**Kick-off: self-build humanoid, table-top class**

Our dealers keep asking for a two-legged, servo-driven humanoid kit for robot dance contests and school clubs. Buyers want to build it themselves, break it, and mend it from the dealer's spares drawer. We plan 1,000 kits a year.

What it must do:

- Have 17 driven axes. One is at the head, with its output left free for the owner's own face or sign.
- Hold a one-leg stand, and dance in a handstand. Each hip must spread at least 50° outward, and each knee must fold at least 90°.
- Give 1.27 N m peak at every limb joint at 6 V.
- Stand 300 to 400 mm tall and weigh under 1.9 kg without its supply.
- Draw about 56 W in a hard routine. Owners bring their own 5 to 7.4 V supply. A jammed robot must not burn its wiring.
- Survive falls from its own height, indoors, on tables and hard floors.

What it must fit: hobby accessories with the 25-tooth, 5.9 mm spline; three-pin servo plugs at 2.54 mm pitch; and the receiver of the gamepad we already sell, 22 x 30 x 6 mm on a six-pin socket.

A patient fourteen-year-old should build it with a screwdriver and a small spanner. Dealers will stock no more than 12 kinds of parts of our own design.

The shelf price is 450 euros. After the dealer's share, the packed kit may cost us 200 euros, and the drives will take most of that.

We have our own benches for turning, milling, printing, sheet work and packing. Our regular suppliers do moulding, casting, presswork, circuit boards, springs and surface treatment.

## Design

**Where seventeen axes go**

One axis is at the head, which leaves sixteen. I give each arm three (shoulder pitch, shoulder roll, elbow) and each leg five (hip roll, hip pitch, knee, ankle pitch, ankle roll). A hip yaw would make turning neat, but it would have to replace an ankle roll, and then the foot couldn't stay flat when the body leans over it. The robot turns by shuffling.

I choose a bought digital servo, 40 x 20 x 40.5 mm, with 1.27 N m at stall on 6 V. I assume that it can hold 0.6 N m for long. The hardest long hold is the one-leg stand. The stance hip carries about 0.89 kg of torso and arms at 32.5 mm and 0.37 kg of free leg at 69 mm, so 0.53 N m. That is close, and it makes me careful with every gram below. In a deep squat on two legs, half of 1.65 kg acts at most 58.5 mm from the knee, 0.47 N m. The same squat on one leg would ask 0.95 N m, so it can only be passed through. A leg spread 60° in a handstand has 0.37 kg about 104 mm out from the hip, 0.38 N m.

**The servo is the bone**

Five leg axes in this height leave no room for limbs between the joints, so the servo cases are the limbs and short brackets join them. If a bracket hung on the output shaft alone, the robot's 16 N would act 26.5 mm inboard of it and tilt the shaft with 0.43 N m. I buy servos with a stub opposite the output instead, and a fork straddles both ends. Only the shoulder pitch hangs on one side. In a handstand it takes 8.1 N from the heel of the hand, about 11 mm beyond the disc, 0.09 N m, and in the 8° sway about 21 mm, 0.17 N m. The servo's maker must still confirm that its bearings take that.

A fork and a servo holder bolted web to web put successive leg axes 58.5 mm apart. Two holders make the 73 mm upper arm, and two crossed forks make the 44 mm ankle. At the hip I could stand the pitch servo upright too. That fits the height, but it lengthens the leg that the hip roll must hold out. Laid flat in a shallow channel, the servo brings the axes to 37 mm. The price is that its case stops the thigh just past 35° of backward swing.

**Sheet, and how thick**

Moulded brackets would need a tool for each shape, too much at 1,000 kits within 200 euros. I use 5052-H32 aluminium sheet, which bends at a 1.5 mm inside radius, is light, and can be bent straight again after a bad fall. All brackets but the forks are 1.5 mm thick.

The fork's web settles that. Stall torque enters at one cheek and twists the web like a flat strip. Across the outer bolt holes only 13.6 mm of its 20 mm width is left: 1270 / (13.6 × 1.5² / 3) = 125 MPa, against roughly 110 MPa shear yield. The lasting torque gives 59 MPa. In 1 mm sheet even that would be 132 MPa. A 2 mm sheet would cure it, but adds a third to every bracket when the hip has a tenth in hand. I keep 1.5 mm for the rest, but at stall the forks would stay bent, so they must be 2 mm thick: even with the stall torque of 7.4 V, 1270 × 7.4 / 6 / (13.6 × 2² / 3) = 86 MPa. That adds some 30 g, at most 0.02 N m at the hip, and needs longer bolts where two forks meet. The web has to grow inward to keep the joints where they are, so the thigh's bolts must be turned round, or their nuts would touch the hip pitch servo's case at 35° of backward swing. The leads are laid for the thinner forks: some loops clear them by only a tenth of a millimetre, and must be laid anew round thicker ones over each joint's whole range. I put stalled joints on the test list, the ankles and shoulder rolls first, because there the next part backs the web only in its middle.

There are 14 forks and 8 holders in a kit, so 14,000 and 8,000 a year. Those two earn progressive dies. The torso plates, chest shell, hip holders, hands and feet are laser cut and bent. The front and back torso plates are one part, and each foot and hand fits either side.

**Discs on both ends**

The driven disc is turned from 6061-T6 and broached to the 25-tooth spline. The idler disc turns on a bought acetal bush. Both are 20 mm across, with four M2.5 threads on a 14 mm circle. The fork's cheeks end in open notches, so a finished limb slides on over the centre screws, and three screws hold each cheek. At stall the worst-loaded one takes about 72 N, or 88 N on 7.4 V. They are 4 mm long: 1.5 mm of cheek and 2.5 mm of disc (2 and 2 mm with the thicker forks), so no point reaches the holder.

**Torso and head**

Two plates, 43.5 mm apart over their outsides, clamp the hip servos directly. Their bent flanges hold the shoulder servos. The head servo is an ordinary one with ears. Its tail sits between the plates, and spacers and posts grip its lower ear. Its splined shaft stays bare for the owner. A bent chest shell covers the front.

**Standing on hands and feet**

I leave out balance sensing to save money, so every pose must stand by itself. The soles are 120 x 77 mm. Their inner edges lie under 6 mm from the robot's middle, so a small lean puts the weight over one foot.

In the handstand the forearms lie on the floor. On the fingertips alone each elbow would need 8.1 N × 81 mm = 0.66 N m, more than it can hold. So the hand also has a heel, 38 mm wide and 1.5 mm proud of the fork, which takes load close to the elbow. The shoulders are then 88 mm up, and the head clears the floor by about 50 mm.

**Current, leads and the back**

Seventeen servos at 0.55 A and 6 V draw 56 W in a hard routine. All stalled, they take 34 A, and on 7.4 V 34 × 7.4 / 6 = 42 A. The controller's supply socket, switch and copper are chosen for 34 A, and each pair of outputs has its own resettable fuse. The main fuse must be 20 A, because the model's 40 A one might pass those 42 A for a long time. It is still above the 9.4 × 7.4 / 6 = 11.6 A that a hard routine may draw on 7.4 V; whether it rides out quick starts is to be tested. The board is 54 x 80 mm with 32 outputs. The receiver tops out 17 mm above it, so four 20 mm posts take a fall on the back.

The leads run outside the limbs in loose loops to the board. Where a fork swings past a lead's outlet, the lead bends tightly round the case. At seven of these ten joints an adhesive clip keeps it there.

**Building and mending**

We press the bushes and the shell's standoffs in at the works. The owner centres the servos and fits their discs, bolts brackets together while the webs can be reached, and adds the servos. The hip pitch servos get their idler discs only then, because each disc partly covers a case screw. The torso closes as two halves. Each shoulder servo has one screw that is driven through a hole in the opposite flange. Limbs then slide on from the torso outward, and the leads go in last. To change a knee servo, the owner takes out six disc screws, slides the shin off and unscrews the case from its holder. The shoulder pitch servos need the torso's halves opened.

**Check against the memo**

- 17 axes, head output free: met.
- Height: met, 347 mm to the head servo's ears and about 350 mm over its lead. Mass: met, about 1.65 kg, or 1.68 kg with the thicker forks.
- Peak torque: met by the servo, 1.27 N m. Not met by the fork webs as drawn; the thicker ones are to be tested at full stall.
- Hip spread and knee fold: met, 60° and 100°. A foot folded against the thigh pushes a loose lead aside, which must be laid clear of pinching.
- One-leg stand: 0.53 of 0.6 N m by calculation, at most 0.55 with the thicker forks; the assumed 0.6 N m needs the maker's word, and servo heating is to be tested.
- Handstand dance: to be tested. The base is only 36 mm deep between the heel's rounded corners, and I estimate just 0.6 mm between the elbow's lead and the floor, less when the body sways. A prouder heel must widen that gap.
- 56 W: met on the assumed current, to be measured. 5 to 7.4 V supply: met by the servos' rating, but a freshly charged 7.4 V lithium pack gives 8.4 V; the servos must be rated for that, or the board must hold it down. Jammed robot: a full jam on 7.4 V draws 42 A, 2.1 times the new fuse's 20 A, and the board is sized for 34 A, so its copper must be widened for 42 A, or for 48 A if it passes on 8.4 V; how soon the fuse blows is to be tested. Each lead carries 2.5 A of its plug's 3 A; the rating of its cores isn't shown yet and must be looked up.
- Falls: to be tested. The loops of lead stand out beyond the guard posts and are pressed down first, so they must be tied lower and the posts made longer: even a lead bent tightly over its plug stands about 1 mm beyond them.
- Spline, plugs and receiver: met, with 25 teeth on 5.9 mm, pins at 2.54 mm, and six pins for the 22 x 30 x 6 mm receiver.
- Hand tools: met, all screws are cross-recessed and all hexagons 5.5 mm. A fourteen-year-old has yet to try the build. Our own parts: met, ten kinds.
- Cost: not costed; quotes, the servos' first, must be added up against the 200 euros. One size of servo, one sheet thickness for all but the forks, dies for two parts only, shared left and right parts, and no balance sensor or battery all serve it.

The model that follows still has forks of 1.5 mm and a 40 A fuse. I won't release it until both are changed, the heel, guard posts and board's copper are altered as listed above, and the leads are laid round the new forks.

design.py (build123d, millimetres) builds the pieces and their assembly, and ends with product, the parts list, where each made piece names the folder of its shop programs. Its other words: bodies: what moves as one, the first standing still; joins: how the copies of a body hold; joints: a tree, each at 0 in the pose drawn; cables: drawn only; order: each copy with the way it comes from, and how far; show: about six seconds of the product at work; yearly: how many are made in a year; spec: the ratings, loads, sizes and flows of such a product; drives: what moves each axis; tools: tool points with their payload; balances: it walks, flies, swims or balances. Part 1 of 2:

FILE: design.py
"""17-axis biped humanoid kit: bent aluminium brackets screwed to double-shaft servos, posed in a handstand."""
import math
from collections import defaultdict
from itertools import accumulate

from build123d import *


# Sheet
T, BEND_R = 1.5, 1.5
SETBACK = T + BEND_R  # of a square bend, from its outer face
M3_HOLE, DISC_HOLE, CASE_HOLE, SHAFT_HOLE = 3.2, 2.7, 2.2, 8
CASE_SCREW_D, CASE_SCREW_L, CASE_SCREW_HEAD = 2, 8, 3.8
SEAT_PLAY = 0.2  # of a servo in its channel; the case's chamfers lead it in, and the screws close the cheeks

# Standard-size servo, about its shaft: x runs to the tail, z to the driven side
SERVO_NOSE, SERVO_TAIL, SERVO_W, SERVO_H = 10, 30, 20, 40.5
FACE = SERVO_H / 2
SEAMS, SEAM_W, CASE_R = (8.5, -7.5), 0.3, 1.2
BOSS_D, BOSS_H = 13, 1.5
STUB_BOSS_D, STUB_BOSS_H, STUB_PILOT = 12, 1.2, 1.8
GROMMET_Z, GROMMET_L, GROMMET_W, GROMMET_T = -11, 3, 7, 4.4
CORE_D, LEAD_BEND, LEAD_PLAY = 1.3, 4, 0.3  # the lead's three cores, and its least bend
PILOT_D, PILOT_DEPTH = 1.6, 7
PATTERN_X, SQUARE, CIRCLE_R = 20, 7.5, 7  # the case's screw pattern: its middle, half its square, its circle
DRIVEN_PILOTS = [(PATTERN_X, CIRCLE_R), (PATTERN_X, -CIRCLE_R), (PATTERN_X + CIRCLE_R, 0)]
IDLER_PILOTS = [(PATTERN_X + i * SQUARE, j * SQUARE) for i in (-1, 1) for j in (1, -1)]
NOSE_PILOTS = [(-SQUARE, SQUARE), (-SQUARE, -SQUARE)]
SPLINE_TEETH, SPLINE_D, SPLINE_ROOT, SPLINE_PLAY = 25, 5.9, 5.4, 0.04  # standard 25T servo spline
JOURNAL_D, JOURNAL_Z, SHAFT_THREAD, SHAFT_NOSE = 6, 12, 7, 0.6
SERVO_RATING = {"rated": 0.6, "peak": 1.27, "speed": 350, "brake": False}
SUPPLY_VOLTS, MEAN_AMPS, STALL_AMPS = 6, 0.55, 2  # one servo's draw in a hard move and at stall
HEAD_LIFT, HEAD_BEVEL = 1.5, 3  # how much further the head servo's shaft stands out, and its gear cover's corners
EAR_Z, EAR_T, EAR_L, EAR_W, EAR_HOLE, EAR_PITCH = 10.25, 2.5, 54, 18, 4.2, (48, 10)  # standard servo ears
EYELET_D, EYELET_BORE = 4.1, 3.1  # standard servo eyelet: it fills the ear's hole and takes the clamp load

# Self-adhesive lead clip on the side of a case, about the servo's shaft
CLIP_X, CLIP_L, CLIP_Z, CLIP_W = 15, 8, -13.5, 12
CLIP_BASE, CLIP_LEAF, CLIP_BARB = 1.2, 1, 0.8  # the base with its pad; the sprung leaf lies on the leads
CLIP_Y, CLIP_SLOTS = SERVO_W / 2 + CLIP_BASE + CORE_D / 2, (-15.7, -11.3)  # where they lie: the servo's own lead, and one that passes
CLIP_TUCK = 100  # a clipped lead's first bend draws it back against the nose, which keeps it off the floor at the elbows

# Discs
DISC_D, DISC_T, DISC_EDGE, DISC_THREAD = 20, 2.5, 0.3, 2.5
HUB_D, HUB_H, SOCKET_DEPTH = 9, 2, 3.3
RELIEF_D, RELIEF_W = 6.4, 1  # a groove at the socket's floor: the broach runs out in it, and its chips fall free
BUSH_BORE, BUSH_D, BUSH_L, BUSH_FLANGE_D, BUSH_FLANGE_T = 5, 6, 3.5, 10, 0.5  # standard flanged bush
BUSH_PRESS, BUSH_PLAY, END_FLOAT = 0.08, 0.2, 0.3
DRIVE_Z, IDLER_Z = 26.5, -24.8  # the discs' outer faces; the idler floats on its stub to meet the fork's cheek
SHAFT_TIP = DRIVE_Z - DISC_T - HUB_H + SOCKET_DEPTH
STUB_TIP = IDLER_Z + DISC_T + BUSH_FLANGE_T - BUSH_L - END_FLOAT

# Fork and holders
BRACKET_W = 20
FORK_HALF, FORK_SHIFT = (DRIVE_Z - IDLER_Z) / 2 + T, (DRIVE_Z + IDLER_Z) / 2
FORK_REACH, FORK_BEVEL, FORK_TIP, FORK_TIP_R = 22, 6, 4, 1.5
WEB_BOLTS = [(CIRCLE_R * math.cos(math.radians(a)), CIRCLE_R * math.sin(math.radians(a))) for a in (45, 135, 225, 315)]
WIDE_BOLTS = [(15 * i, 5 * j) for i in (1, -1) for j in (1, -1)]
DISC_HOLES = [(0, CIRCLE_R), (CIRCLE_R, 0), (0, -CIRCLE_R), (-CIRCLE_R, 0)]
CHEEK_SCREWS = DISC_HOLES[:3]
HOLDER_HALF, HOLDER_REACH, HOLDER_END, HOLDER_END_R, HOLDER_SPARE_X = FACE + SEAT_PLAY / 2 + T, 36.5, 10, 2.5, 32
HIP_DROP, HIP_OFFSET, HIP_HOLDER_X, HIP_HOLDER_EDGE, HIP_SPARE_Z = 15, 12.5, (-11, 32), 4, 14
HIP_NOTCH_R, BOSS_NOTCH_R = 7, 8
HIP_NOSE_SCREW = NOSE_PILOTS[0]  # countersunk, so that it clears the idler disc and centres the case

# Torso, standing: x to the robot's left, heights from the shoulder line
SHOULDER_X, HIP_X, HIP_Z, HEAD_Z = 97.5, 32.5, -99.5, 18
PITCH_SERVO_X, PLATE_Y = SHOULDER_X - FORK_REACH - DRIVE_Z, FACE + T
PLATE_HALF, NECK_HALF = PITCH_SERVO_X + HOLDER_HALF, PITCH_SERVO_X - HOLDER_HALF
PLATE_TOP, ARMPIT, WAIST, PELVIS = 11, (66, -30), (36, -87.5), (20, -111)
PLATE_NOTCH, NECK_FLANGE_Z, NECK_FLANGE_L = (17, -5), 3, 18
DRIVER_HOLE = 4  # in one neck flange, in line with the other's screw
SIDE_FLANGE_L, SIDE_FLANGE_CUT = 20, (10.5, -10)
PLATE_WINDOW = [(5.3, -48.5, 1), (5.3, -67.5, 1), (39, -33.5, 1)]
MIDDLE_WINDOW = (7, -43, -31)
PLATE_M3 = [(40, -71), (48.5, -54)]
PLATE_SMALL = [(6.5, -20), (6.5, -26.5), (18, -66.5)]
STANDOFF_D, STANDOFF_L = 4.2, 6  # standard M3 self-clinching standoff
SHELL_SCREW, SHELL_SPARE, SHELL_GAP = (55.5, -33), (55.5, 1.5), STANDOFF_L - T
HEAD_SCREW = (EAR_PITCH[1] / 2, HEAD_Z - (SERVO_TAIL - SERVO_NOSE) / 2 - EAR_PITCH[0] / 2)
HEAD_SPACER, HEAD_POST = FACE - EAR_Z, FACE + EAR_Z - EAR_T  # from the ear to the front and back plates
SHELL_TOP, SHELL_BOTTOM, SHELL_WAIST, SHELL_ARMPIT = 12, -86, 31, 62
SHELL_MID, SHELL_RISE, SHELL_SLOPE, SHELL_LIP, SHELL_PLAY = 40.5, 6, 30, 9, 0.2
SHELL_NOTCH = [(31, 2), (13.5, -9)]
SHELL_SLOTS = [(15.8, -46.5, 22.5, 8.4), (15.2, -59, 15.5, 7.2), (14.5, -71.8, 20, 8.2)]  # middle, width, height
SHELL_WINDOW, SHELL_HOLE = (-24, 15, 9), (7.2, -80.3, 3)

# Hand
HAND_ROOT, HAND_HALVES, HAND_LENGTHS, HAND_ANGLE = 11.5, (19, 16.5, 11), (28.5, 32), 23
HAND_WINDOWS = [(7, 23, 10.5), (24, 7.5, 10.5)]  # tip, base and half width of each triangle
HAND_WINDOW_R = 1.5
HAND_HEEL = 11.5  # the flange's edge carries the handstand; it stands proud of the fork, to keep the elbow's lead off the floor

# Foot, about the ankle roll axis: x outward
SOLE_Z, FOOT_IN, FOOT_OUT, FOOT_HALF, FOOT_CLIP = -14.6, -26.5, 47.5, 60, (32, 34.5)
RIM_HALF, RIM_H, RIM_TAPER = 45, 8, 7
FOOT_OPENING = (-19, 38, 24.2)
TAB_ROOT, TAB_TOP, TAB_LOW = (-14, 34.5), (30.5, 4), (-11, -3)
FOOT_WINDOW_Y, FOOT_WINDOW_IN, FOOT_WINDOW_OUT = (35, 52), (-13, 0.5), (13, 23, 33.5)

# Controller on the back plate, about its middle
BOARD_W, BOARD_L, BOARD_T, BOARD_R, BOARD_Z, BOARD_SPACER = 54, 80, 1.6, 2, -49, 8
GUARD_POST = 20  # these hold the board, and stand higher than its plugs and receiver to take a fall on the back
SPACER_STUD, SPACER_THREAD, M3_FLATS = 6, 6, 5.5
BOARD_SCREWS = [(19, -73), (19, -16)]
PITCH, PIN, PIN_HOLE, HEADER_H = 2.54, 0.64, 1, 2.5  # standard 0.1 inch pin header
HEADER_X, HEADER_Y, HEADER_WAYS = 19, 4.5, 16
RECEIVER_AT, RECEIVER_WAYS, RECEIVER_SIZE, SOCKET_H = (0, -12), 6, (22, 30, 6), 8.5
PLUG_H, PIN_GRIP = 14, 0.04  # standard JR servo plug

# The handstand: each axis from the standing pose, left and right
SHOULDER_HEIGHT = 88.4
POSE = {"shoulder pitch": (-1.5, -7), "shoulder roll": (175, 169), "elbow": (85.8, 91.7), "hip roll": (46, 36),
        "hip pitch": (-10.5, 5.5), "knee": (67.5, 0), "ankle pitch": (-13.5, -50), "ankle roll": (2, -1)}
RANGE = {"shoulder pitch": (-90, 90), "shoulder roll": (0, 180), "elbow": (-90, 110), "hip roll": (-10, 60),
         "hip pitch": (-35, 90), "knee": (-5, 100), "ankle pitch": (-60, 60), "ankle roll": (-30, 27), "head": (-90, 90)}


def outline(*corners):
    """A face through corners (x, y) or (x, y, radius)."""
    with BuildSketch() as sketch:
        with BuildLine():
            FilletPolyline([c[:2] for c in corners], radius=[c[2] if len(c) > 2 else 0 for c in corners], close=True)
        make_face()
    return sketch.sketch


def setback(angle):
    """From the outer faces' corner to the start of a bend."""
    return SETBACK * math.tan(math.radians(angle / 2))


def fold(plane, edge, y0, y1, angle, start=0):
    """The bend that leaves a panel at x = edge, and the plane of the next panel, which begins at x = start."""
    lift = SETBACK if angle > 0 else -BEND_R
    root = Face(Wire.make_polygon([plane.from_local_coords((edge, y, z)) for y, z in ((y0, 0), (y1, 0), (y1, T), (y0, T))]))
    hinge = Axis(plane.from_local_coords((edge, 0, lift)), plane.y_dir * -math.copysign(1, angle))
    return Solid.revolve(root, abs(angle), hinge), Plane(plane.location * Pos(edge, 0, lift) * Rot(0, -angle, 0) * Pos(-start, 0, -lift))


def spline(play=0):
    turns = [math.pi * k / SPLINE_TEETH for k in range(2 * SPLINE_TEETH)]
    radii = [((SPLINE_ROOT if k % 2 else SPLINE_D) + play) / 2 for k in range(2 * SPLINE_TEETH)]
    return [(r * math.cos(a), r * math.sin(a)) for r, a in zip(radii, turns)]


def make_fork():
    """About the joint's axis, the web toward +x. The notches slide over the discs' centre screws."""
    half, knee = BRACKET_W / 2, setback(45)
    web = Plane((FORK_REACH, 0, 0), (0, 0, 1), (-1, 0, 0))
    web_end, bevel_l, cheek_start = FORK_HALF - FORK_BEVEL - knee, FORK_BEVEL * math.sqrt(2) - 2 * knee, FORK_BEVEL + knee - FORK_REACH
    first, bevel = fold(web, web_end, -half, half, 45)
    second, cheek = fold(bevel, bevel_l, -half, half, 45, cheek_start)
    with BuildPart() as fork:
        with BuildSketch(web):
            Rectangle(2 * web_end, BRACKET_W)
            Circle(SHAFT_HOLE / 2, mode=Mode.SUBTRACT)
            with Locations(*WEB_BOLTS, *WIDE_BOLTS):
                Circle(M3_HOLE / 2, mode=Mode.SUBTRACT)
        with BuildSketch(bevel):
            Rectangle(bevel_l, BRACKET_W, align=(Align.MIN, Align.CENTER))
        with BuildSketch(cheek):
            notch = SHAFT_HOLE / 2
            add(outline((cheek_start, -half), (FORK_TIP, -half, FORK_TIP_R), (FORK_TIP, -notch, FORK_TIP_R), (0, -notch),
                        (0, notch), (FORK_TIP, notch, FORK_TIP_R), (FORK_TIP, half, FORK_TIP_R), (cheek_start, half)))
            Circle(notch, mode=Mode.SUBTRACT)
            with PolarLocations(CIRCLE_R, 5, 90, 180, endpoint=True):
                Circle(DISC_HOLE / 2, mode=Mode.SUBTRACT)
        extrude(amount=T)
        add([first, second])
        mirror(about=Plane.XY)
    return fork.part


def make_servo_holder():
    """About the servo's shaft. Both cheeks carry the patterns of both faces of the case."""
    half, start = BRACKET_W / 2, SETBACK - HOLDER_REACH
    web = Plane((HOLDER_REACH, 0, 0), (0, 0, 1), (-1, 0, 0))
    bend, cheek = fold(web, HOLDER_HALF - SETBACK, -half, half, 90, start)
    with BuildPart() as holder:
        with BuildSketch(web):
            Rectangle(2 * (HOLDER_HALF - SETBACK), BRACKET_W)
            Circle(SHAFT_HOLE / 2, mode=Mode.SUBTRACT)
            with Locations(*WEB_BOLTS):
                Circle(M3_HOLE / 2, mode=Mode.SUBTRACT)
        with BuildSketch(cheek):
            add(outline((start, -half), (-HOLDER_END, -half, HOLDER_END_R), (-HOLDER_END, half, HOLDER_END_R), (start, half)))
            with Locations((-PATTERN_X, 0)):
                Circle(SHAFT_HOLE / 2, mode=Mode.SUBTRACT)
                with PolarLocations(CIRCLE_R, 4):
                    Circle(CASE_HOLE / 2, mode=Mode.SUBTRACT)
                with GridLocations(2 * SQUARE, 2 * SQUARE, 2, 2):
                    Circle(CASE_HOLE / 2, mode=Mode.SUBTRACT)
            with Locations((-HOLDER_SPARE_X, SQUARE), (-HOLDER_SPARE_X, -SQUARE)):
                Circle(CASE_HOLE / 2, mode=Mode.SUBTRACT)
        extrude(amount=T)
        add(bend)
        mirror(about=Plane.XY)
    return holder.part


def make_hip_holder():
    """About the hip pitch servo's shaft: a channel over the side of its case, the web toward +y."""
    (nose, tail), start = HIP_HOLDER_X, SETBACK - HIP_DROP
    web = Plane((0, HIP_DROP, 0), (0, 0, 1), (0, -1, 0))  # its y runs toward the servo's nose
    bend, flange = fold(web, HOLDER_HALF - SETBACK, -tail, -nose, 90, start)
    with BuildPart() as holder:
        with BuildSketch(web):
            with Locations((0, -tail)):
                Rectangle(2 * (HOLDER_HALF - SETBACK), tail - nose, align=(Align.CENTER, Align.MIN))
            with Locations((0, -HIP_OFFSET)):
                Circle(SHAFT_HOLE / 2, mode=Mode.SUBTRACT)
                with Locations(*WEB_BOLTS, *[(y, x) for x, y in WIDE_BOLTS], *[(math.copysign(HIP_SPARE_Z, x), y) for x, y in WIDE_BOLTS]):
                    Circle(M3_HOLE / 2, mode=Mode.SUBTRACT)
        with BuildSketch(flange):
            add(outline((start, -tail), (-HIP_HOLDER_EDGE, -tail, 2), (-HIP_HOLDER_EDGE, -nose, 1.5), (start, -nose)))
            Circle(HIP_NOTCH_R, mode=Mode.SUBTRACT)
            with Locations(*[(-y, -x) for x, y in DRIVEN_PILOTS + IDLER_PILOTS if y > 0]):
                Circle(CASE_HOLE / 2, mode=Mode.SUBTRACT)
        extrude(amount=T)
        add(bend)
        with Locations((*HIP_NOSE_SCREW, HOLDER_HALF)):
            CounterSinkHole(CASE_HOLE / 2, CASE_SCREW_HEAD / 2, T, counter_sink_angle=90)
        mirror(about=Plane.XY)
    return holder.part


def make_torso_plate():
    """Front and back alike, outer face on z = 0. Its flanges take the shoulder servos, its tongue the hip servos."""
    side_x, neck_x, relief = PLATE_HALF - SETBACK, NECK_HALF + SETBACK, NECK_FLANGE_Z - T
    side_bend, side = fold(Plane.XY, side_x, ARMPIT[1], PLATE_TOP, 90, SETBACK)
    neck_bend, neck = fold(Plane.XY.rotated((0, 0, 180)), -neck_x, -PLATE_TOP, -NECK_FLANGE_Z, 90, SETBACK)
    pelvis_holes = [(HIP_X - x, HIP_Z + y) for x, y in DRIVEN_PILOTS + IDLER_PILOTS[2:]]
    with BuildPart() as plate:
        with BuildSketch():
            add(outline((0, PELVIS[1]), (*PELVIS, 2), (PELVIS[0], WAIST[1], 9), (*WAIST, 2), (*ARMPIT, 1), (side_x, ARMPIT[1]),
                        (side_x, PLATE_TOP), (neck_x, PLATE_TOP), (neck_x, NECK_FLANGE_Z), (neck_x + T, NECK_FLANGE_Z, 0.7),
                        (neck_x + T, relief, 0.7), (NECK_HALF, relief, 1), (*PLATE_NOTCH, 2), (0, PLATE_NOTCH[1])))
            add(outline(*PLATE_WINDOW), mode=Mode.SUBTRACT)
            half, low, high = MIDDLE_WINDOW
            add(outline((0, low), (half, low, 1), (half, high, 1), (0, high)), mode=Mode.SUBTRACT)
            with Locations(*PLATE_M3, *BOARD_SCREWS, HEAD_SCREW):
                Circle(M3_HOLE / 2, mode=Mode.SUBTRACT)
            with Locations(SHELL_SCREW):
                Circle(STANDOFF_D / 2, mode=Mode.SUBTRACT)
            with Locations(*pelvis_holes, *PLATE_SMALL):
                Circle(CASE_HOLE / 2, mode=Mode.SUBTRACT)
        with BuildSketch(side):
            short, step = SIDE_FLANGE_CUT
            add(outline((SETBACK, ARMPIT[1]), (SIDE_FLANGE_L, ARMPIT[1], 1.5), (SIDE_FLANGE_L, step, 1.5), (short, step, 2),
                        (short, PLATE_TOP, 1.5), (SETBACK, PLATE_TOP)))
            with Locations(*[(PLATE_Y - y, -x) for x, y in DRIVEN_PILOTS + IDLER_PILOTS if y > 0]):
                Circle(CASE_HOLE / 2, mode=Mode.SUBTRACT)
        with BuildSketch(neck):
            add(outline((SETBACK, -PLATE_TOP), (NECK_FLANGE_L, -PLATE_TOP, 1), (NECK_FLANGE_L, -NECK_FLANGE_Z, 3), (SETBACK, -NECK_FLANGE_Z)))
            with Locations((PLATE_Y - SQUARE, -SQUARE)):
                Circle(CASE_HOLE / 2, mode=Mode.SUBTRACT)
        extrude(amount=T)
        add([side_bend, neck_bend])
        mirror(about=Plane.YZ)
        with BuildSketch(Plane.YZ), Locations((SQUARE, PLATE_Y - SQUARE)):
            Circle(DRIVER_HOLE / 2)
        extrude(amount=-neck_x, mode=Mode.SUBTRACT)
    return plate.part


def make_chest_shell():
    """The raised middle lies on z = 0; slopes lead back to the wings, whose lips wrap the shoulders."""
    def taper(x):
        return SHELL_BOTTOM + (x - SHELL_WAIST) * (ARMPIT[1] - SHELL_BOTTOM) / (SHELL_ARMPIT - SHELL_WAIST)

    slope, knee = math.radians(SHELL_SLOPE), math.tan(math.radians(SHELL_SLOPE / 2))
    wing_x, lip_x = SHELL_MID + SHELL_RISE / math.tan(slope), PLATE_HALF + SHELL_PLAY + T - SETBACK
    mid_end, wing_start = SHELL_MID - SETBACK * knee, wing_x + BEND_R * knee
    slope_l = SHELL_RISE / math.sin(slope) - (SETBACK + BEND_R) * knee
    first, ramp = fold(Plane.XY, mid_end, taper(SHELL_MID), SHELL_TOP, SHELL_SLOPE)
    second, wing = fold(ramp, slope_l, taper(wing_x), SHELL_TOP, -SHELL_SLOPE, wing_start)
    third, lip = fold(wing, lip_x, ARMPIT[1], SHELL_TOP, 90, SETBACK)
    with BuildPart() as shell:
        with BuildSketch():
            add(outline((0, SHELL_BOTTOM), (SHELL_WAIST, SHELL_BOTTOM, 9), (mid_end, taper(SHELL_MID)), (mid_end, SHELL_TOP),
                        (SHELL_NOTCH[0][0], SHELL_TOP, 1), (*SHELL_NOTCH[0], 1), (*SHELL_NOTCH[1], 2), (0, SHELL_NOTCH[1][1])))
            for x, y, w, h in SHELL_SLOTS:
                with Locations((x, y)):
                    RectangleRounded(w, h, 2, mode=Mode.SUBTRACT)
            with Locations((0, SHELL_WINDOW[0])):
                RectangleRounded(*SHELL_WINDOW[1:], 0.8, mode=Mode.SUBTRACT)
            with Locations(SHELL_HOLE[:2]):
                Circle(SHELL_HOLE[2] / 2, mode=Mode.SUBTRACT)
        with BuildSketch(ramp):
            add(outline((0, taper(SHELL_MID)), (slope_l, taper(wing_x)), (slope_l, SHELL_TOP), (0, SHELL_TOP)))
        with BuildSketch(wing):
            add(outline((wing_start, taper(wing_x)), (SHELL_ARMPIT, ARMPIT[1], 1), (lip_x, ARMPIT[1]), (lip_x, SHELL_TOP), (wing_start, SHELL_TOP)))
            with Locations(SHELL_SCREW, SHELL_SPARE):
                Circle(M3_HOLE / 2, mode=Mode.SUBTRACT)
        with BuildSketch(lip):
            add(outline((SETBACK, ARMPIT[1]), (SHELL_LIP, ARMPIT[1], 1), (SHELL_LIP, SHELL_TOP, 1), (SETBACK, SHELL_TOP)))
        extrude(amount=T)
        add([first, second, third])
        mirror(about=Plane.YZ)
    return shell.part


def make_hand():
    """The flange bears on the fork's web at z = 0; the blade rises from its +x edge and curls back over it."""
    (root, knuckle, tip), (palm_l, finger_l), knee = HAND_HALVES, HAND_LENGTHS, setback(HAND_ANGLE)
    first, palm = fold(Plane.XY, HAND_ROOT - SETBACK, -root, root, 90, BEND_R)
    second, finger = fold(palm, palm_l - knee, -knuckle, knuckle, HAND_ANGLE, knee)
    with BuildPart() as hand:
        with BuildSketch():
            add(outline((-HAND_HEEL, -root, 1), (HAND_ROOT - SETBACK, -root), (HAND_ROOT - SETBACK, root), (-HAND_HEEL, root, 1)))
            Circle(SHAFT_HOLE / 2, mode=Mode.SUBTRACT)
            with Locations(*WEB_BOLTS):
                Circle(M3_HOLE / 2, mode=Mode.SUBTRACT)
        with BuildSketch(palm):
            add(outline((BEND_R, -root), (palm_l - knee, -knuckle), (palm_l - knee, knuckle), (BEND_R, root)))
            point, base, half = HAND_WINDOWS[0]
            add(outline((point, 0, 1), (base, -half, HAND_WINDOW_R), (base, half, HAND_WINDOW_R)), mode=Mode.SUBTRACT)
        with BuildSketch(finger):
            add(outline((knee, -knuckle), (finger_l, -tip, 1), (finger_l, tip, 1), (knee, knuckle)))
            point, base, half = HAND_WINDOWS[1]
            add(outline((point, 0, 1), (base, -half, HAND_WINDOW_R), (base, half, HAND_WINDOW_R)), mode=Mode.SUBTRACT)
        extrude(amount=T)
        add([first, second])
    return hand.part


def make_foot():
    """About the ankle roll axis, alike fore and aft. Two tabs, bent up out of the opening, hold the servo."""
    (x0, x1, opening), (near, far), root_y, start = FOOT_OPENING, FOOT_WINDOW_Y, HOLDER_HALF + BEND_R, SOLE_Z + SETBACK
    tab_bend, tab = fold(Plane((0, 0, SOLE_Z), (0, -1, 0), (0, 0, 1)), -root_y, *TAB_ROOT, 90, start)
    rim_bend, rim = fold(Plane((0, 0, SOLE_Z), (-1, 0, 0), (0, 0, 1)), -FOOT_IN, -RIM_HALF, 0, 90, SETBACK)
    with BuildPart() as foot:
        with BuildSketch(Plane.XY.offset(SOLE_Z)):
            add(outline((FOOT_IN, 0), (x0, 0), (x0, opening, 1), (TAB_ROOT[0], opening, 0.7), (TAB_ROOT[0], root_y),
                        (TAB_ROOT[1], root_y), (TAB_ROOT[1], opening, 0.7), (x1, opening, 1), (x1, 0), (FOOT_OUT, 0),
                        (FOOT_OUT, FOOT_CLIP[1], 4), (FOOT_CLIP[0], FOOT_HALF, 4), (FOOT_IN, FOOT_HALF, 4)))
            (a, b), (c, d, e) = FOOT_WINDOW_IN, FOOT_WINDOW_OUT
            add(outline((a, near, 2), (b, near, 2), (b, far, 2), (a, far, 2)), mode=Mode.SUBTRACT)
            add(outline((c, near, 2), (e, near, 2), (d, far, 2), (c, far, 2)), mode=Mode.SUBTRACT)
        with BuildSketch(tab):  # x is height, y runs outward
            (top_x, top), (low_x, low), notch = TAB_TOP, TAB_LOW, BOSS_NOTCH_R
            add(outline((start, TAB_ROOT[0]), (low, low_x, 1.5), (low, 0), (0, 0), (0, notch), (top, notch, 1.5), (top, top_x, 2), (start, TAB_ROOT[1])))
            Circle(notch, mode=Mode.SUBTRACT)
            with Locations(*[(y, x) for x, y in DRIVEN_PILOTS + IDLER_PILOTS + NOSE_PILOTS if y <= 0]):
                Circle(CASE_HOLE / 2, mode=Mode.SUBTRACT)
        with BuildSketch(rim):
            add(outline((SETBACK, -RIM_HALF), (RIM_H, RIM_TAPER - RIM_HALF, 3), (RIM_H, 0), (SETBACK, 0)))
        extrude(amount=T)
        add([tab_bend, rim_bend])
        mirror(about=Plane.XZ)
    return foot.part


def make_drive_disc():
    """The face that takes the fork is z = 0; the splined hub lies below, and the shaft's nose seats on the socket's floor."""
    back, e = -DISC_T - HUB_H, DISC_EDGE
    rim, hub, bore, floor = DISC_D / 2, HUB_D / 2, SPLINE_ROOT / 2, back + SOCKET_DEPTH
    with BuildPart() as disc:
        with BuildSketch(Plane.XZ):
            Polygon((M3_HOLE / 2, 0), (M3_HOLE / 2, floor), (RELIEF_D / 2, floor), (RELIEF_D / 2, floor - RELIEF_W), (bore, floor - RELIEF_W),
                    (bore, back + e), (bore + e, back), (hub - e, back), (hub, back + e),
                    (hub, -DISC_T), (rim - e, -DISC_T), (rim, e - DISC_T), (rim, -e), (rim - e, 0), align=None)
        revolve(axis=Axis.Z)
        with BuildSketch(Plane.XY.offset(back)):
            Polygon(*spline(SPLINE_PLAY), align=None)
        extrude(amount=SOCKET_DEPTH - RELIEF_W / 2, mode=Mode.SUBTRACT)
        with PolarLocations(CIRCLE_R, 4):
            Hole(DISC_THREAD / 2)
    return disc.part


def make_idler_disc():
    """The face that takes the fork is z = 0; the bush is pressed in from below."""
    with BuildPart() as disc:
        Cylinder(DISC_D / 2, DISC_T, align=(Align.CENTER, Align.CENTER, Align.MAX))
        Hole(BUSH_D / 2)
        chamfer(disc.edges().filter_by(GeomType.CIRCLE), DISC_EDGE)
        with PolarLocations(CIRCLE_R, 4):
            Hole(DISC_THREAD / 2)
    return disc.part


def make_board():
    with BuildPart() as board:
        with BuildSketch():
            RectangleRounded(BOARD_W, BOARD_L, BOARD_R)
            with Locations(*[(s * x, z - BOARD_Z) for x, z in BOARD_SCREWS for s in (1, -1)]):
                Circle(M3_HOLE / 2, mode=Mode.SUBTRACT)
            with Locations((HEADER_X, HEADER_Y), (-HEADER_X, HEADER_Y)), GridLocations(PITCH, PITCH, 3, HEADER_WAYS):
                Circle(PIN_HOLE / 2, mode=Mode.SUBTRACT)
            with Locations(RECEIVER_AT), GridLocations(PITCH, PITCH, RECEIVER_WAYS, 1):
                Circle(PIN_HOLE / 2, mode=Mode.SUBTRACT)
        extrude(amount=BOARD_T)
    return board.part


def servo_body(screwed):
    """Three mouldings with their seams, the shaft's boss and bore, the case screws in the face screwed, and the lead's grommet."""
    length, middle = SERVO_NOSE + SERVO_TAIL, (SERVO_TAIL - SERVO_NOSE) / 2
    corners = [(x, s * SQUARE) for x in (-SQUARE, PATTERN_X + SQUARE) for s in (1, -1)]
    nose = Plane((-SERVO_NOSE, 0, GROMMET_Z), (0, 1, 0), (-1, 0, 0))
    with BuildPart() as body:
        with BuildSketch(Plane.XY.offset(-FACE)), Locations((middle, 0)):
            RectangleRounded(length, SERVO_W, CASE_R)
        extrude(amount=SERVO_H)
        chamfer(body.edges().filter_by(Plane.XY), 0.6)
        for z in SEAMS:
            with BuildSketch(Plane.XY.offset(z)), Locations((middle, 0)):
                Rectangle(length + 1, SERVO_W + 1)
                RectangleRounded(length - 2 * SEAM_W, SERVO_W - 2 * SEAM_W, CASE_R - SEAM_W, mode=Mode.SUBTRACT)
            extrude(amount=SEAM_W / 2, both=True, mode=Mode.SUBTRACT)
        with BuildSketch(Plane.XY.offset(FACE)):
            Circle(BOSS_D / 2)
        extrude(amount=BOSS_H)
        with BuildSketch(Plane.XY.offset(JOURNAL_Z)):
            Circle(JOURNAL_D / 2 + 0.03)
        extrude(amount=FACE, mode=Mode.SUBTRACT)
        with BuildSketch(screwed), Locations(*corners):
            Circle(1.7)
        extrude(amount=-1.5, mode=Mode.SUBTRACT)
        with BuildSketch(screwed.offset(-1.5)), Locations(*corners):
            Circle(1.4)
            Rectangle(1.8, 0.4, mode=Mode.SUBTRACT)
        extrude(amount=1)
        with BuildSketch(nose):
            Rectangle(GROMMET_W, GROMMET_T)
        extrude(amount=GROMMET_L, taper=12)
        with BuildSketch(nose), Locations((0, -(CORE_D + LEAD_PLAY) / 2)):
            Rectangle(3 * CORE_D + LEAD_PLAY, GROMMET_T, align=(Align.CENTER, Align.MIN))
        extrude(amount=GROMMET_L, mode=Mode.SUBTRACT)
    return body.part


def make_servo_case():
    with BuildPart() as case:
        add(servo_body(Plane.XY.offset(FACE)))
        with BuildSketch(Plane.XY.offset(-FACE)):
            Circle(STUB_BOSS_D / 2)
        extrude(amount=-STUB_BOSS_H)
        with BuildSketch(Plane.XY.offset(STUB_TIP)):
            Circle((BUSH_BORE - BUSH_PLAY) / 2)
        extrude(amount=-FACE - STUB_TIP)
        with BuildSketch(Plane.XY.offset(STUB_TIP)):
            Circle(STUB_PILOT / 2)
        extrude(amount=PILOT_DEPTH, mode=Mode.SUBTRACT)
        for z, pilots in ((FACE - PILOT_DEPTH, DRIVEN_PILOTS), (-FACE, IDLER_PILOTS + NOSE_PILOTS)):
            with BuildSketch(Plane.XY.offset(z)), Locations(*pilots):
                Circle(PILOT_D / 2)
            extrude(amount=PILOT_DEPTH, mode=Mode.SUBTRACT)
    return case.part


def make_head_servo_case():
    """As deep as the others, so that its tail lies between both torso plates, which take a knock off its ear."""
    middle = (SERVO_TAIL - SERVO_NOSE) / 2
    with BuildPart() as case:
        add(servo_body(Plane((0, 0, -FACE), (1, 0, 0), (0, 0, -1))))
        with BuildSketch(Plane.XY.offset(EAR_Z)), Locations((-SERVO_NOSE, SERVO_W / 2), (-SERVO_NOSE, -SERVO_W / 2)):
            RegularPolygon(HEAD_BEVEL, 4)
        extrude(amount=FACE - EAR_Z, mode=Mode.SUBTRACT)
        with BuildSketch(Plane.XY.offset(FACE + BOSS_H)):
            Circle(BOSS_D / 2 - 1.5)
            Circle(JOURNAL_D / 2 + 0.03, mode=Mode.SUBTRACT)
        extrude(amount=HEAD_LIFT)
        with BuildSketch(Plane.XY.offset(EAR_Z)), Locations((middle, 0)):
            RectangleRounded(EAR_L, EAR_W, 1.5)
            with GridLocations(*EAR_PITCH, 2, 2):
                Circle(EAR_HOLE / 2, mode=Mode.SUBTRACT)
            with GridLocations(EAR_L, EAR_PITCH[1], 2, 2):
                Rectangle(EAR_L - EAR_PITCH[0], 2.4, mode=Mode.SUBTRACT)
        extrude(amount=-EAR_T)
        with BuildSketch(Plane.XZ):  # a rib on each ear
            for end, way in ((-SERVO_NOSE, -1), (SERVO_TAIL, 1)):
                add(outline((end, EAR_Z), (end + 6.5 * way, EAR_Z), (end, EAR_Z + 2)))
        extrude(amount=0.7, both=True)
    return case.part


def make_servo_output(lift=0):
    """The output gear's shaft, with its spline and M3 thread."""
    tip, collar = SHAFT_TIP + lift, FACE + BOSS_H + lift
    with BuildPart() as shaft:
        with BuildSketch(Plane.XY.offset(JOURNAL_Z)):
            Circle(JOURNAL_D / 2)
        extrude(amount=collar - JOURNAL_Z)
        with BuildSketch(Plane.XY.offset(collar)):
            Polygon(*spline(), align=None)
        extrude(amount=tip - collar - SHAFT_NOSE)
        with BuildSketch(Plane.XY.offset(collar)):
            Circle(SPLINE_ROOT / 2 - 0.1)
        extrude(amount=tip - collar)
        with Locations((0, 0, tip)):
            Hole(1.5, SHAFT_THREAD)
    return shaft.part


def make_bush():
    """Its flange lies under the idler disc and keeps it in; the bore is as pressed in."""
    with BuildPart() as bush:
        with Locations((0, 0, -DISC_T)):
            Cylinder((BUSH_D + BUSH_PRESS) / 2, BUSH_L - BUSH_FLANGE_T, align=(Align.CENTER, Align.CENTER, Align.MIN))
            Cylinder(BUSH_FLANGE_D / 2, BUSH_FLANGE_T, align=(Align.CENTER, Align.CENTER, Align.MAX))
        Hole(BUSH_BORE / 2)
    return bush.part


def make_screw(d, length, head_d, head_h, point=0.3, flange=0):
    """Pan head with a cross recess, the shank toward -z; a tapping screw has a long point."""
    r, head, tip = d / 2, head_d / 2, max(d / 2 - point, 0.2)
    collar = [(flange / 2, 0), (flange / 2, 0.6), (head, 0.6)] if flange else [(head, 0)]
    with BuildPart() as screw:
        with BuildSketch(Plane.XZ):
            add(outline((0, -length), (tip, -length), (r, point - length), (r, 0), *collar, (head, head_h, 0.55 * head_h), (0, head_h)))
        revolve(axis=Axis.Z)
        for turn in (0, 90):
            with BuildSketch(Plane.XZ.rotated((0, 0, turn))):
                Polygon((-0.55 * head, head_h), (-0.15 * head, 0.3 * head_h), (0.15 * head, 0.3 * head_h), (0.55 * head, head_h), align=None)
            extrude(amount=0.12 * head, both=True, mode=Mode.SUBTRACT)
    return screw.part


def make_sunk_screw():
    """Countersunk tapping screw with a cross recess, the top of its head on z = 0."""
    r, head, point = CASE_SCREW_D / 2, CASE_SCREW_HEAD / 2, 0.8 * CASE_SCREW_D
    with BuildPart() as screw:
        with BuildSketch(Plane.XZ):
            Polygon((0, -CASE_SCREW_L), (0.2, -CASE_SCREW_L), (r, point - CASE_SCREW_L), (r, r - head), (head, 0), (0, 0), align=None)
        revolve(axis=Axis.Z)
        for turn in (0, 90):
            with BuildSketch(Plane.XZ.rotated((0, 0, turn))):
                Polygon((-0.55 * head, 0), (-0.15 * head, -r), (0.15 * head, -r), (0.55 * head, 0), align=None)
            extrude(amount=0.12 * head, both=True, mode=Mode.SUBTRACT)
    return screw.part


def make_hexagon(length, stud=0, thread=None):
    """M3 nut or spacer standing on z = 0, with a stud below if it has one."""
    with BuildPart() as part:
        with BuildSketch():
            RegularPolygon(M3_FLATS / 2, 6, major_radius=False)
        extrude(amount=length)
        with BuildSketch(Plane.XZ):
            Polygon((0, 0), (M3_FLATS / 2, 0), (M3_FLATS * 0.6, 0.35), (M3_FLATS * 0.6, length - 0.35), (M3_FLATS / 2, length), (0, length), align=None)
        revolve(axis=Axis.Z, mode=Mode.INTERSECT)
        with Locations((0, 0, length)):
            Hole(1.5, thread or length)
        if stud:
            Cylinder(1.5, stud, align=(Align.CENTER, Align.CENTER, Align.MAX))
    return part.part


def make_sleeve(d, bore, length):
    """A standoff or an eyelet, standing on z = 0."""
    with BuildPart() as sleeve:
        Cylinder(d / 2, length, align=(Align.CENTER, Align.CENTER, Align.MIN))
        Hole(bore / 2)
    return sleeve.part


def make_header(columns, rows):
    with BuildPart() as header:
        Box(columns * PITCH, rows * PITCH, HEADER_H, align=(Align.CENTER, Align.CENTER, Align.MIN))
        with BuildSketch(Plane.XY.offset(-3)), GridLocations(PITCH, PITCH, columns, rows):
            Rectangle(PIN, PIN)
        extrude(amount=3 + HEADER_H + 6)
    return header.part


def make_plug():
    """Three sockets; two bevelled edges key it."""
    w, t = 1.5 * PITCH, PITCH / 2 - 0.04
    with BuildPart() as plug:
        with BuildSketch():
            Polygon((-w, -t), (w, -t), (w, t - 0.6), (w - 0.6, t), (0.6 - w, t), (-w, t - 0.6), align=None)
        extrude(amount=PLUG_H)
        with BuildSketch(), GridLocations(PITCH, PITCH, 3, 1):
            Rectangle(PIN - PIN_GRIP, PIN - PIN_GRIP)
        extrude(amount=7, mode=Mode.SUBTRACT)
    return plug.part


def make_lead_clip():
    """The pad is z = 0, and the leads run along x. They slide in sideways under the leaf, and its barb keeps them."""
    half, under, top = CLIP_W / 2, CLIP_BASE + CORE_D, CLIP_BASE + CORE_D + CLIP_LEAF
    with BuildPart() as clip:
        with BuildSketch(Plane.YZ):
            add(outline((-half, 0), (half, 0), (half, CLIP_BASE), (CLIP_BASE - half, CLIP_BASE, 0.4), (CLIP_BASE - half, under, 0.4),
                        (half - 1.5, under), (half - 1.5, under - CLIP_BARB), (half - 1, under - CLIP_BARB), (half, under + 0.3), (half, top), (-half, top, 1.2)))
        extrude(amount=CLIP_L / 2, both=True)
    return clip.part


def make_receiver():
    """The gamepad's receiver: a plastic case that lies over the board on its socket."""
    w, length, h = RECEIVER_SIZE
    with BuildPart() as receiver:
        Box(RECEIVER_WAYS * PITCH + 0.5, PITCH, SOCKET_H, align=(Align.CENTER, Align.CENTER, Align.MIN))
        with BuildSketch(Plane.XY.offset(SOCKET_H)), Locations((0, length / 2 - 4)):
            RectangleRounded(w, length, 3)
        extrude(amount=h)
        chamfer(receiver.edges().group_by(Axis.Z)[-1], 0.8)
        with BuildSketch(), GridLocations(PITCH, PITCH, RECEIVER_WAYS, 1):
            Rectangle(PIN - PIN_GRIP, PIN - PIN_GRIP)
        extrude(amount=7, mode=Mode.SUBTRACT)
    return receiver.part


# Where each copy lies, which body carries it, and the order in which the kit goes together
places, bodies, groups, joins, joints, drives, tools, servos = defaultdict(list), {"torso": []}, [], [], [], [], [], {}
X, Y, Z = Vector(1, 0, 0), Vector(0, 1, 0), Vector(0, 0, 1)
FLIP = Rot(180, 0, 0)
TORSO = Pos(0, 0, SHOULDER_HEIGHT) * Rot(0, 180, 0)
# The side of its case (+y or -y) that a lead turns to. Clips sit behind the legs and on the arms' far side
CLIP_SIDES = {"right shoulder roll": 1, "left elbow": -1, "right elbow": -1, "left knee": -1, "right knee": 1, "left ankle pitch": -1, "right ankle pitch": 1}
LEAD_SIDES = {**CLIP_SIDES, "left shoulder roll": -1, "left hip pitch": 1, "right hip pitch": -1}  # these three loops stand free of their cases


def frame(parent, at, x, z):
    return parent * Location(Plane(at, x, z))


def point(place, *at):
    return (place * Pos(*at)).position


def way(place, direction=Z):
    return point(place, *direction) - place.position


def copy(piece, body, place):
    places[piece].append(place)
    bodies.setdefault(body, []).append(f"{piece}-{len(places[piece])}")
    return bodies[body][-1]


def put(names, side=None, travel=20):
    step = {"put": names if isinstance(names, list) else [names]}
    return step if side is None else {**step, "from": list(side), "travel": travel}


def fit(piece, body, face, spots=((0, 0),), travel=12):
    """Screws, nuts and the like, which come onto a face along its z."""
    return put([copy(piece, body, face * Pos(*spot)) for spot in spots], way(face), travel)


def group(name, *steps):
    groups.append({"group": name, "steps": list(steps)})
    return "@" + name


def bolts(body, face, spots=WEB_BOLTS):
    """Through two webs that meet on face, the heads on its +z side."""
    return [fit("Frame screw, thread lock", body, face * Pos(0, 0, T), spots), fit("Nut", body, face * FLIP * Pos(0, 0, T), spots, 6)]


def case_screws(body, seat, driven=(), idler=(), half=HOLDER_HALF, piece="Case screw"):
    """Into the pilots of a servo's two faces, through sheet whose outside lies half from its middle."""
    faces = ((seat, driven), (seat * FLIP, [(x, -y) for x, y in idler]))
    return [fit(piece, body, face * Pos(0, 0, half), spots) for face, spots in faces if spots]


def idler_disc(joint, body, seat, turning, rotor):
    back = rotor * Pos(0, 0, IDLER_Z) * FLIP
    disc, bush = copy("Idler disc", turning, back), copy("Idler bush", turning, back)
    joins.append([bush, disc, "press"])
    return [put(group(joint + " idler", put(disc), put(bush, -way(back), 8)), way(back), 10), fit("Idler screw", body, seat * Pos(0, 0, STUB_TIP) * FLIP)]


def servo(joint, body, seat, turning, rotor, idler=True):
    """A servo with its discs. Its case sits on body; its shaft and discs go with the body that is turning."""
    case, output, front = copy("Servo case", body, seat), copy("Servo output", turning, rotor), rotor * Pos(0, 0, DRIVE_Z)
    steps = [put([case, output]), fit("Drive disc", turning, front), fit("Centre screw, thread lock", turning, front)]
    if idler:
        steps += idler_disc(joint, body, seat, turning, rotor)
    if joint in CLIP_SIDES:
        side = CLIP_SIDES[joint]
        steps.append(fit("Lead clip", body, frame(seat, (CLIP_X, side * SERVO_W / 2, CLIP_Z), X * -side, Y * side)))
        joins.append([steps[-1]["put"][0], case, "glue"])
    drives.append({"joint": joint, "by": [case, output], **SERVO_RATING})
    servos[joint] = (body, seat)
    return group(joint + " servo", *steps)


def fork(body, rotor):
    """A fork on the discs of rotor, and the outer face of its web (x along the axis, z outward)."""
    middle = rotor * Pos(0, 0, FORK_SHIFT)
    return copy("Fork", body, middle), frame(middle, (FORK_REACH, 0, 0), Z, X)


def hang(link, body, rotor, side):
    """Slides a link on until its fork and discs meet, and screws the cheeks to the discs."""
    return [put(link, way(rotor, X) * side, 45), fit("Disc screw, thread lock", body, rotor * Pos(0, 0, DRIVE_Z + T), CHEEK_SCREWS),
            fit("Disc screw, thread lock", body, rotor * Pos(0, 0, IDLER_Z - T) * FLIP, CHEEK_SCREWS)]


def hinge(side, name, on, moves, parent, at, axis):
    """Lists the joint, and gives the frames of the link before and after it."""
    before, angle = parent * Pos(at), POSE[name][side == "right"]
    joints.append({"name": f"{side} {name}", "type": "hinge", "on": on, "moves": moves, "at": list(before.position),
                   "axis": list(way(before, axis)), "range": [end - angle for end in RANGE[name]]})
    return before, before * Location((0, 0, 0), axis, angle)


def arm(side, s):
    """The shoulder pitch servo, for the torso, and the steps that hang the arm on it."""
    shoulder, upper, hand = (f"{side} {link}" for link in ("shoulder", "upper arm", "hand"))
    out = X * s
    fixed, turned = hinge(side, "shoulder pitch", "torso", shoulder, TORSO, out * PITCH_SERVO_X, -X)
    pitch_rotor = frame(turned, (0, 0, 0), Y + Z, out)
    pitch = servo(f"{side} shoulder pitch", "torso", frame(fixed, (0, 0, 0), -Z, out), shoulder, pitch_rotor, idler=False)

    fixed, link = hinge(side, "shoulder roll", shoulder, upper, turned, (s * (SHOULDER_X - PITCH_SERVO_X), FORK_SHIFT, 0), Y * -s)
    roll_rotor, roll_seat = frame(fixed, (0, 0, 0), -out, -Y), frame(link, (0, 0, 0), -Z, -Y)
    roll = servo(f"{side} shoulder roll", upper, roll_seat, shoulder, roll_rotor)
    fixed, link = hinge(side, "elbow", upper, hand, link, Z * -2 * HOLDER_REACH, Y * -s)
    elbow_rotor, elbow_seat = frame(link, (0, 0, 0), -Z, -Y), frame(fixed, (0, 0, 0), Z, -Y)
    elbow = servo(f"{side} elbow", upper, elbow_seat, hand, elbow_rotor)

    upper_arm = group(upper, put(copy("Servo holder", upper, roll_seat)), put(copy("Servo holder", upper, elbow_seat), way(roll_seat, X)),
                      *bolts(upper, frame(roll_seat, (HOLDER_REACH, 0, 0), Z, -X)),
                      put(roll, way(roll_seat, -X), 40), *case_screws(upper, roll_seat, DRIVEN_PILOTS, IDLER_PILOTS),
                      put(elbow, way(elbow_seat, -X), 40), *case_screws(upper, elbow_seat, DRIVEN_PILOTS, IDLER_PILOTS))
    elbow_fork, web = fork(hand, elbow_rotor)
    flange = frame(link, (0, -FORK_SHIFT, -FORK_REACH), out, -Z)
    blade = copy("Hand", hand, flange)
    curl = math.radians(HAND_ANGLE)
    tip = point(flange, HAND_ROOT - T - HAND_LENGTHS[1] * math.sin(curl), 0, T + HAND_LENGTHS[0] + (HAND_LENGTHS[1] - 1) * math.cos(curl))
    tools.append({"on": blade, "at": list(tip), "payload_kg": 0.1})
    # The two bolts under the finger are turned round, and are driven from inside the open fork
    forearm = group(hand, put(elbow_fork), put(blade, way(web)), *bolts(hand, flange * FLIP, [(x, y) for x, y in WEB_BOLTS if x > 0]),
                    *bolts(hand, flange, [(x, y) for x, y in WEB_BOLTS if x < 0]))
    return pitch, [put(fork(shoulder, roll_rotor)[0], way(pitch_rotor)),
                   fit("Disc screw, thread lock", shoulder, pitch_rotor * Pos(0, 0, DRIVE_Z + T), DISC_HOLES),
                   *hang(upper_arm, shoulder, roll_rotor, -1), *hang(forearm, hand, elbow_rotor, 1)]


def leg(side, s):
    """The hip roll servo, for the torso, and the steps that hang the leg on it."""
    hip, thigh, shin, ankle, foot = (f"{side} {link}" for link in ("hip", "thigh", "shin", "ankle", "foot"))
    out = X * s
    fixed, link = hinge(side, "hip roll", "torso", hip, TORSO, (s * HIP_X, 0, HIP_Z), Y * -s)
    rotor = frame(link, (0, 0, 0), -Z, -Y)
    roll = servo(f"{side} hip roll", "torso", frame(fixed, (0, 0, 0), -out, -Y), hip, rotor)

    fixed, link = hinge(side, "hip pitch", hip, thigh, link, (0, -FORK_SHIFT - HIP_OFFSET, -FORK_REACH - HIP_DROP), -X)
    seat, next_rotor = frame(fixed, (0, 0, 0), Y, out), frame(link, (0, 0, 0), -Z, out)
    unit, (bracket, web) = servo(f"{side} hip pitch", hip, seat, thigh, next_rotor, idler=False), fork(hip, rotor)
    driven, idler, nose = ([(x, y) for x, y in pilots if y * s > 0] for pilots in (DRIVEN_PILOTS, IDLER_PILOTS, NOSE_PILOTS))
    steps = hang(group(hip, put(bracket), put(copy("Hip holder", hip, frame(fixed, (0, 0, 0), Y, X)), way(web)), *bolts(hip, web * FLIP, WIDE_BOLTS),
                       put(unit, way(web), 30), *case_screws(hip, seat, idler=nose, piece="Hip nose screw"), *case_screws(hip, seat, driven, idler),
                       *idler_disc(f"{side} hip pitch", hip, seat, thigh, next_rotor)), hip, rotor, 1)

    for name, body, turning, axis in (("knee", thigh, shin, X), ("ankle pitch", shin, ankle, -X)):
        rotor = next_rotor
        fixed, link = hinge(side, name, body, turning, link, (s * FORK_SHIFT, 0, -FORK_REACH - HOLDER_REACH), axis)
        seat, next_rotor = frame(fixed, (0, 0, 0), Z, out), frame(link, (0, 0, 0), -Z, out)
        unit, (bracket, web) = servo(f"{side} {name}", body, seat, turning, next_rotor), fork(body, rotor)
        steps += hang(group(body, put(bracket), put(copy("Servo holder", body, seat), way(web)), *bolts(body, web),
                            put(unit, way(web), 40), *case_screws(body, seat, DRIVEN_PILOTS, IDLER_PILOTS)), body, rotor, 1)

    fixed, link = hinge(side, "ankle roll", ankle, foot, link, (s * FORK_SHIFT, FORK_SHIFT, -2 * FORK_REACH), Y * -s)
    rotor, seat = frame(fixed, (0, 0, 0), Z, -Y), frame(link, (0, 0, 0), out, -Y)
    unit, (bracket, web) = servo(f"{side} ankle roll", foot, seat, ankle, rotor), fork(ankle, next_rotor)
    steps += hang(group(ankle, put(bracket), put(fork(ankle, rotor)[0], way(web)), *bolts(ankle, web * FLIP)), ankle, next_rotor, 1)
    downward = [[(x, y) for x, y in pilots if y * s <= 0] for pilots in (DRIVEN_PILOTS, IDLER_PILOTS)]
    steps += hang(group(foot, put(copy("Foot", foot, frame(link, (0, 0, 0), out, Z))), put(unit, way(link), 30), *case_screws(foot, seat, *downward)), ankle, rotor, -1)
    return roll, steps


def both(*spots):
    return [(s * x, y) for x, y in spots for s in (1, -1)]

def head(front, front_face):
    """The head servo, with its lower ear between spacers and posts, screwed to the front plate."""
    seat = frame(TORSO, Z * HEAD_Z, -Z, -Y)
    unit = [copy("Head servo case", "torso", seat), copy("Head servo output", "head", seat)]  # its bare shaft drives nothing
    joints.append({"name": "head", "type": "hinge", "on": "torso", "moves": "head", "at": list(seat.position), "axis": list(way(seat)), "range": RANGE["head"]})
    drives.append({"joint": "head", "by": unit, **SERVO_RATING})
    servos["head"] = ("torso", seat)
    ear, spots = T + HEAD_SPACER, both(HEAD_SCREW)
    return [put(group("head", put(unit), fit("Ear eyelet", "torso", front * Pos(0, 0, ear), spots), fit("Head post", "torso", front * Pos(0, 0, ear + EAR_T), spots),
                      fit("Head spacer", "torso", front_face * Pos(0, 0, -ear), spots)), way(front), 60),
            fit("Frame screw, thread lock", "torso", front_face, spots)]


def torso(left_shoulder, right_shoulder, left_hip, right_hip):
    """Two halves, each servo screwed on as it comes; then the chest shell and the controller."""
    front, back = frame(TORSO, Y * -PLATE_Y, -X, Y), frame(TORSO, Y * PLATE_Y, X, -Y)
    front_face, back_face = frame(TORSO, Y * -PLATE_Y, X, -Y), frame(TORSO, Y * PLATE_Y, -X, Y)
    shoulders, hips = ([servos[f"{side} {name}"][1] for side in ("left", "right")] for name in ("shoulder pitch", "hip roll"))
    # Each plate takes one shoulder servo first, whose nose screw is driven through the hole in the opposite neck flange
    near, far, nose = DRIVEN_PILOTS[:1], DRIVEN_PILOTS[1:2], NOSE_PILOTS[:1]
    plate, standoffs = copy("Torso plate", "torso", front), fit("Shell standoff", "torso", front_face * Pos(0, 0, -T), both(SHELL_SCREW))
    joins.extend([name, plate, "press"] for name in standoffs["put"])
    steps = [put(plate), put(standoffs["put"], way(front), 12), put(right_shoulder, way(front), 60), *case_screws("torso", shoulders[1], near, nose)]
    for unit, seat in zip((left_hip, right_hip), hips):
        steps += [put(unit, way(front), 60), *case_screws("torso", seat, DRIVEN_PILOTS, half=PLATE_Y)]
    steps += head(front, front_face)
    steps.append(put(group("back", put(copy("Torso plate", "torso", back)), fit("Board spacer", "torso", back_face, both(*BOARD_SCREWS)),
                           fit("Nut", "torso", back * Pos(0, 0, T), both(*BOARD_SCREWS)),
                           put(left_shoulder, way(back), 60), *case_screws("torso", shoulders[0], near, nose)), way(front), 60))
    steps.append(fit("Frame screw, thread lock", "torso", back_face, both(HEAD_SCREW)))
    for shoulder, hip in zip(shoulders, hips):
        steps += case_screws("torso", hip, idler=IDLER_PILOTS[2:], half=PLATE_Y) + case_screws("torso", shoulder, far)
    steps += [put(copy("Chest shell", "torso", front * Pos(0, 0, -SHELL_GAP - T - SHELL_RISE)), way(front_face)),
              fit("Frame screw, thread lock", "torso", front_face * Pos(0, 0, SHELL_GAP + T), both(SHELL_SCREW))]

    board, top = copy("Controller board", "torso", BOARD), BOARD * Pos(0, 0, BOARD_T)
    headers = [fit("Servo header", "torso", top, both((HEADER_X, HEADER_Y))), fit("Receiver header", "torso", top, [RECEIVER_AT])]
    joins.extend([name, board, "solder"] for step in headers for name in step["put"])
    return steps + [put(group("controller", put(board), *headers), way(BOARD)), fit("Guard post", "torso", top * Pos(0, -BOARD_Z), both(*BOARD_SCREWS), 25)]


def plugs():
    """Each lead's plug on its channel, and the receiver."""
    steps = [fit("Receiver", "torso", BOARD * Pos(*RECEIVER_AT, BOARD_T + HEADER_H))]
    joins.append(["Receiver-1", "Receiver header-1", "press"])
    for joint in CHANNELS:
        steps.append(fit("Servo plug", "torso", socket(joint)))
        joins.append([steps[-1]["put"][0], "Servo header-1" if joint.startswith("right") else "Servo header-2", "press"])
    return steps


def socket(joint):
    """Where a lead's plug stands; its +x is the ground pin, at the board's edge."""
    s = 1 if joint.startswith("right") else -1
    return BOARD * Pos(s * HEADER_X, HEADER_Y + ((HEADER_WAYS - 1) / 2 - CHANNELS[joint]) * PITCH, BOARD_T + HEADER_H) * Rot(0, 0, 90 - 90 * s)


BOARD = frame(TORSO, (0, PLATE_Y + BOARD_SPACER, BOARD_Z), -X, Y)
CHANNELS = {"head": 0, **{f"{side} {name}": way_no for side in ("left", "right") for name, way_no in
                          (("shoulder pitch", 1), ("shoulder roll", 3), ("elbow", 5), ("hip roll", 7), ("hip pitch", 9), ("knee", 11), ("ankle pitch", 13), ("ankle roll", 15))}}
limbs = [limb(side, s) for limb in (arm, leg) for side, s in (("left", 1), ("right", -1))]
steps = torso(*[unit for unit, _ in limbs]) + [step for _, hung in limbs for step in hung] + plugs()

# The free loop of each servo's lead, from its grommet or clip to its plug: clear of the forks over the joints' whole ranges, with a tenth or more to spare.
LOOPS = {
    "head": {"torso": [(2.5, 16, 50.5), (5.5, 22, 52), (7, 25.5, 56), (-1, 52.5, 86), (-7, 58, 96), (-13.5, 59, 105)]},
    "left shoulder pitch": {"torso": [(-24.5, 20, 75), (-29, 28.5, 79), (-32, 33.5, 81.5), (-33.5, 58.5, 99), (-31, 60.5, 103), (-22.5, 58, 113)]},
    "left shoulder roll": {"left upper arm": [(-109.5, 19.5, 100.5), (-114.5, 16.5, 90), (-115, 14.5, 84.5), (-122, -34.5, 67.5), (-122.5, -41, 69),
            (-115.5, -50.5, 79), (-112, -49.5, 82)], "left shoulder": [(-89, -32.5, 99.5)],
        "torso": [(-68, 5.5, 132.5), (-65.5, 10.5, 134), (-55.5, 30.5, 142.5), (-53.5, 35.5, 145.5), (-28, 69.5, 153), (-16.5, 69, 133)]},
    "left elbow": {"left upper arm": [(-87.5, 19.5, 43.5), (-89.5, 26.5, 56.5), (-91, 28.5, 64.5), (-103.5, 43.5, 90), (-104, 49.5, 89)],
        "torso": [(-21, 75, 100), (-19, 75.5, 105), (-20, 70.5, 125), (-20.5, 66, 127.5)]},
    "right shoulder pitch": {"torso": [(23, 16.5, 74), (29.5, 27.5, 79), (32.5, 31, 81.5), (34, 56, 96), (31.5, 59, 100), (23, 58.5, 111.5)]},
    "right shoulder roll": {"right upper arm": [(141.5, 44.5, 56.5), (142, 50, 58), (124.5, 73, 72.5), (101.5, 62, 81)],
        "right shoulder": [(93, 47, 80)], "torso": [(48.5, 60, 88.5), (44, 63, 91), (26.5, 67, 109), (23.5, 64.5, 113.5)]},
    "right elbow": {"right upper arm": [(125.5, 14.5, 50), (128.5, 17, 53), (132.5, 27.5, 60.5), (131.5, 32.5, 60.5)],
        "torso": [(31.5, 74.5, 95), (27, 75, 95.5), (8.5, 74.5, 109.5), (10, 68.5, 121), (12.5, 65, 124)]},
    "left hip roll": {"torso": [(-52.5, 17.5, 184), (-51, 22, 182), (-37.5, 36, 184), (-32, 39.5, 183), (-28, 42, 181.5), (-11, 59.5, 141), (-13.5, 58, 137)]},
    "right hip roll": {"torso": [(45.5, 37, 156.5), (43.5, 44, 154), (41.5, 50.5, 151.5), (38.5, 57, 148), (33.5, 61.5, 143), (26.5, 61.5, 137),
            (22.5, 58.5, 134)]},
    "left hip pitch": {"left hip": [(-32.5, -33, 218.5), (-33, -45.5, 222), (-49, -49, 237.5), (-59.5, -48, 254.5), (-72.5, -10.5, 262), (-71.5, -5, 263),
            (-50, 24.5, 230.5), (-46.5, 26.5, 225), (-43, 28.5, 220)], "torso": [(-15.5, 59, 172.5), (-16.5, 62, 168), (-20.5, 62, 142.5)]},
    "left knee": {"left thigh": [(-62, 6, 245.5), (-56.5, 5.5, 245)],
        "torso": [(-4, 54, 205), (-1, 58, 202), (13, 74.5, 163), (-6.5, 70, 144), (-11, 66.5, 142.5)]},
    "left ankle pitch": {"left shin": [(-89.5, 25, 244), (-99, 27.5, 232.5)], "left thigh": [(-125.5, 29, 219), (-102, 21, 205.5)],
        "left hip": [(-70, 14, 188), (-67, 17.5, 186), (-47, 41, 189), (-43.5, 44.5, 191)],
        "torso": [(-14, 65, 187.5), (-8.5, 72, 162), (-10, 70.5, 157.5)]},
    "left ankle roll": {"left shin": [(-97, 26, 241), (-100.5, 25.5, 237.5)], "left thigh": [(-134, -3.5, 210.5), (-130.5, -6.5, 209.5)],
        "left hip": [(-49.5, 28, 186), (-46, 31.5, 187.5)],
        "torso": [(-24.5, 52, 191), (-21, 55.5, 189.5), (-17.5, 59, 187), (-11, 66.5, 172), (-12.5, 65.5, 163)]},
    "right hip pitch": {"right hip": [(31, -30, 220), (28.5, -47.5, 223.5), (32.5, -48, 236), (35, -41.5, 241.5), (36.5, -37, 243.5), (41.5, 32.5, 274.5),
            (17.5, 34, 281), (13.5, 30, 257.5), (12.5, 34.5, 235.5)], "torso": [(5.5, 64, 165), (7, 65.5, 159.5), (9.5, 66, 152), (18, 54, 137.5)]},
    "right knee": {"right thigh": [(63.5, -4, 255)], "right hip": [(56, 24.5, 222.5), (36.5, 33, 192.5), (35, 33.5, 187.5)],
        "torso": [(55.5, 49, 149), (57, 53, 145.5), (54, 66.5, 137), (38, 73.5, 134.5), (26, 68, 137.5)]},
    "right ankle pitch": {"right shin": [(80, 0, 304), (78, 3.5, 301.5)],
        "right hip": [(21.5, 23.5, 263), (17, 24, 263.5), (-2.5, 31, 238), (3.5, 31.5, 223.5), (24.5, 55.5, 200.5), (26.5, 60, 196)],
        "torso": [(28, 73, 167)]},
    "right ankle roll": {"right shin": [(107, 1, 287.5), (116.5, 13, 295.5), (109.5, 19.5, 313.5)], "right thigh": [(68.5, 10, 278.5), (66, 6, 274.5)],
        "right hip": [(36, 19, 233), (33, 24, 229), (19, 49, 217)], "torso": [(16.5, 66.5, 169), (17.5, 65, 163.5)]},
}
# A foot's lead first rises to the clip on its shin, in a loop too short to reach the floor
FOOT_LOOPS = {
    "left ankle roll": {"left ankle": [(-69.5, 86.5, 255), (-67, 75, 256.5), (-69.5, 69, 259.5)],
        "left shin": [(-90.5, 59.5, 262.5), (-92, 55.5, 260.5), (-92.5, 51, 259.5)]},
    "right ankle roll": {"right ankle": [(93.5, 6.5, 335.5), (90.5, 4, 332.5), (89.5, 0, 328.5), (91, -3.5, 325.5)],
        "right shin": [(110.5, -10.5, 318), (111, -11.5, 314)]},
}
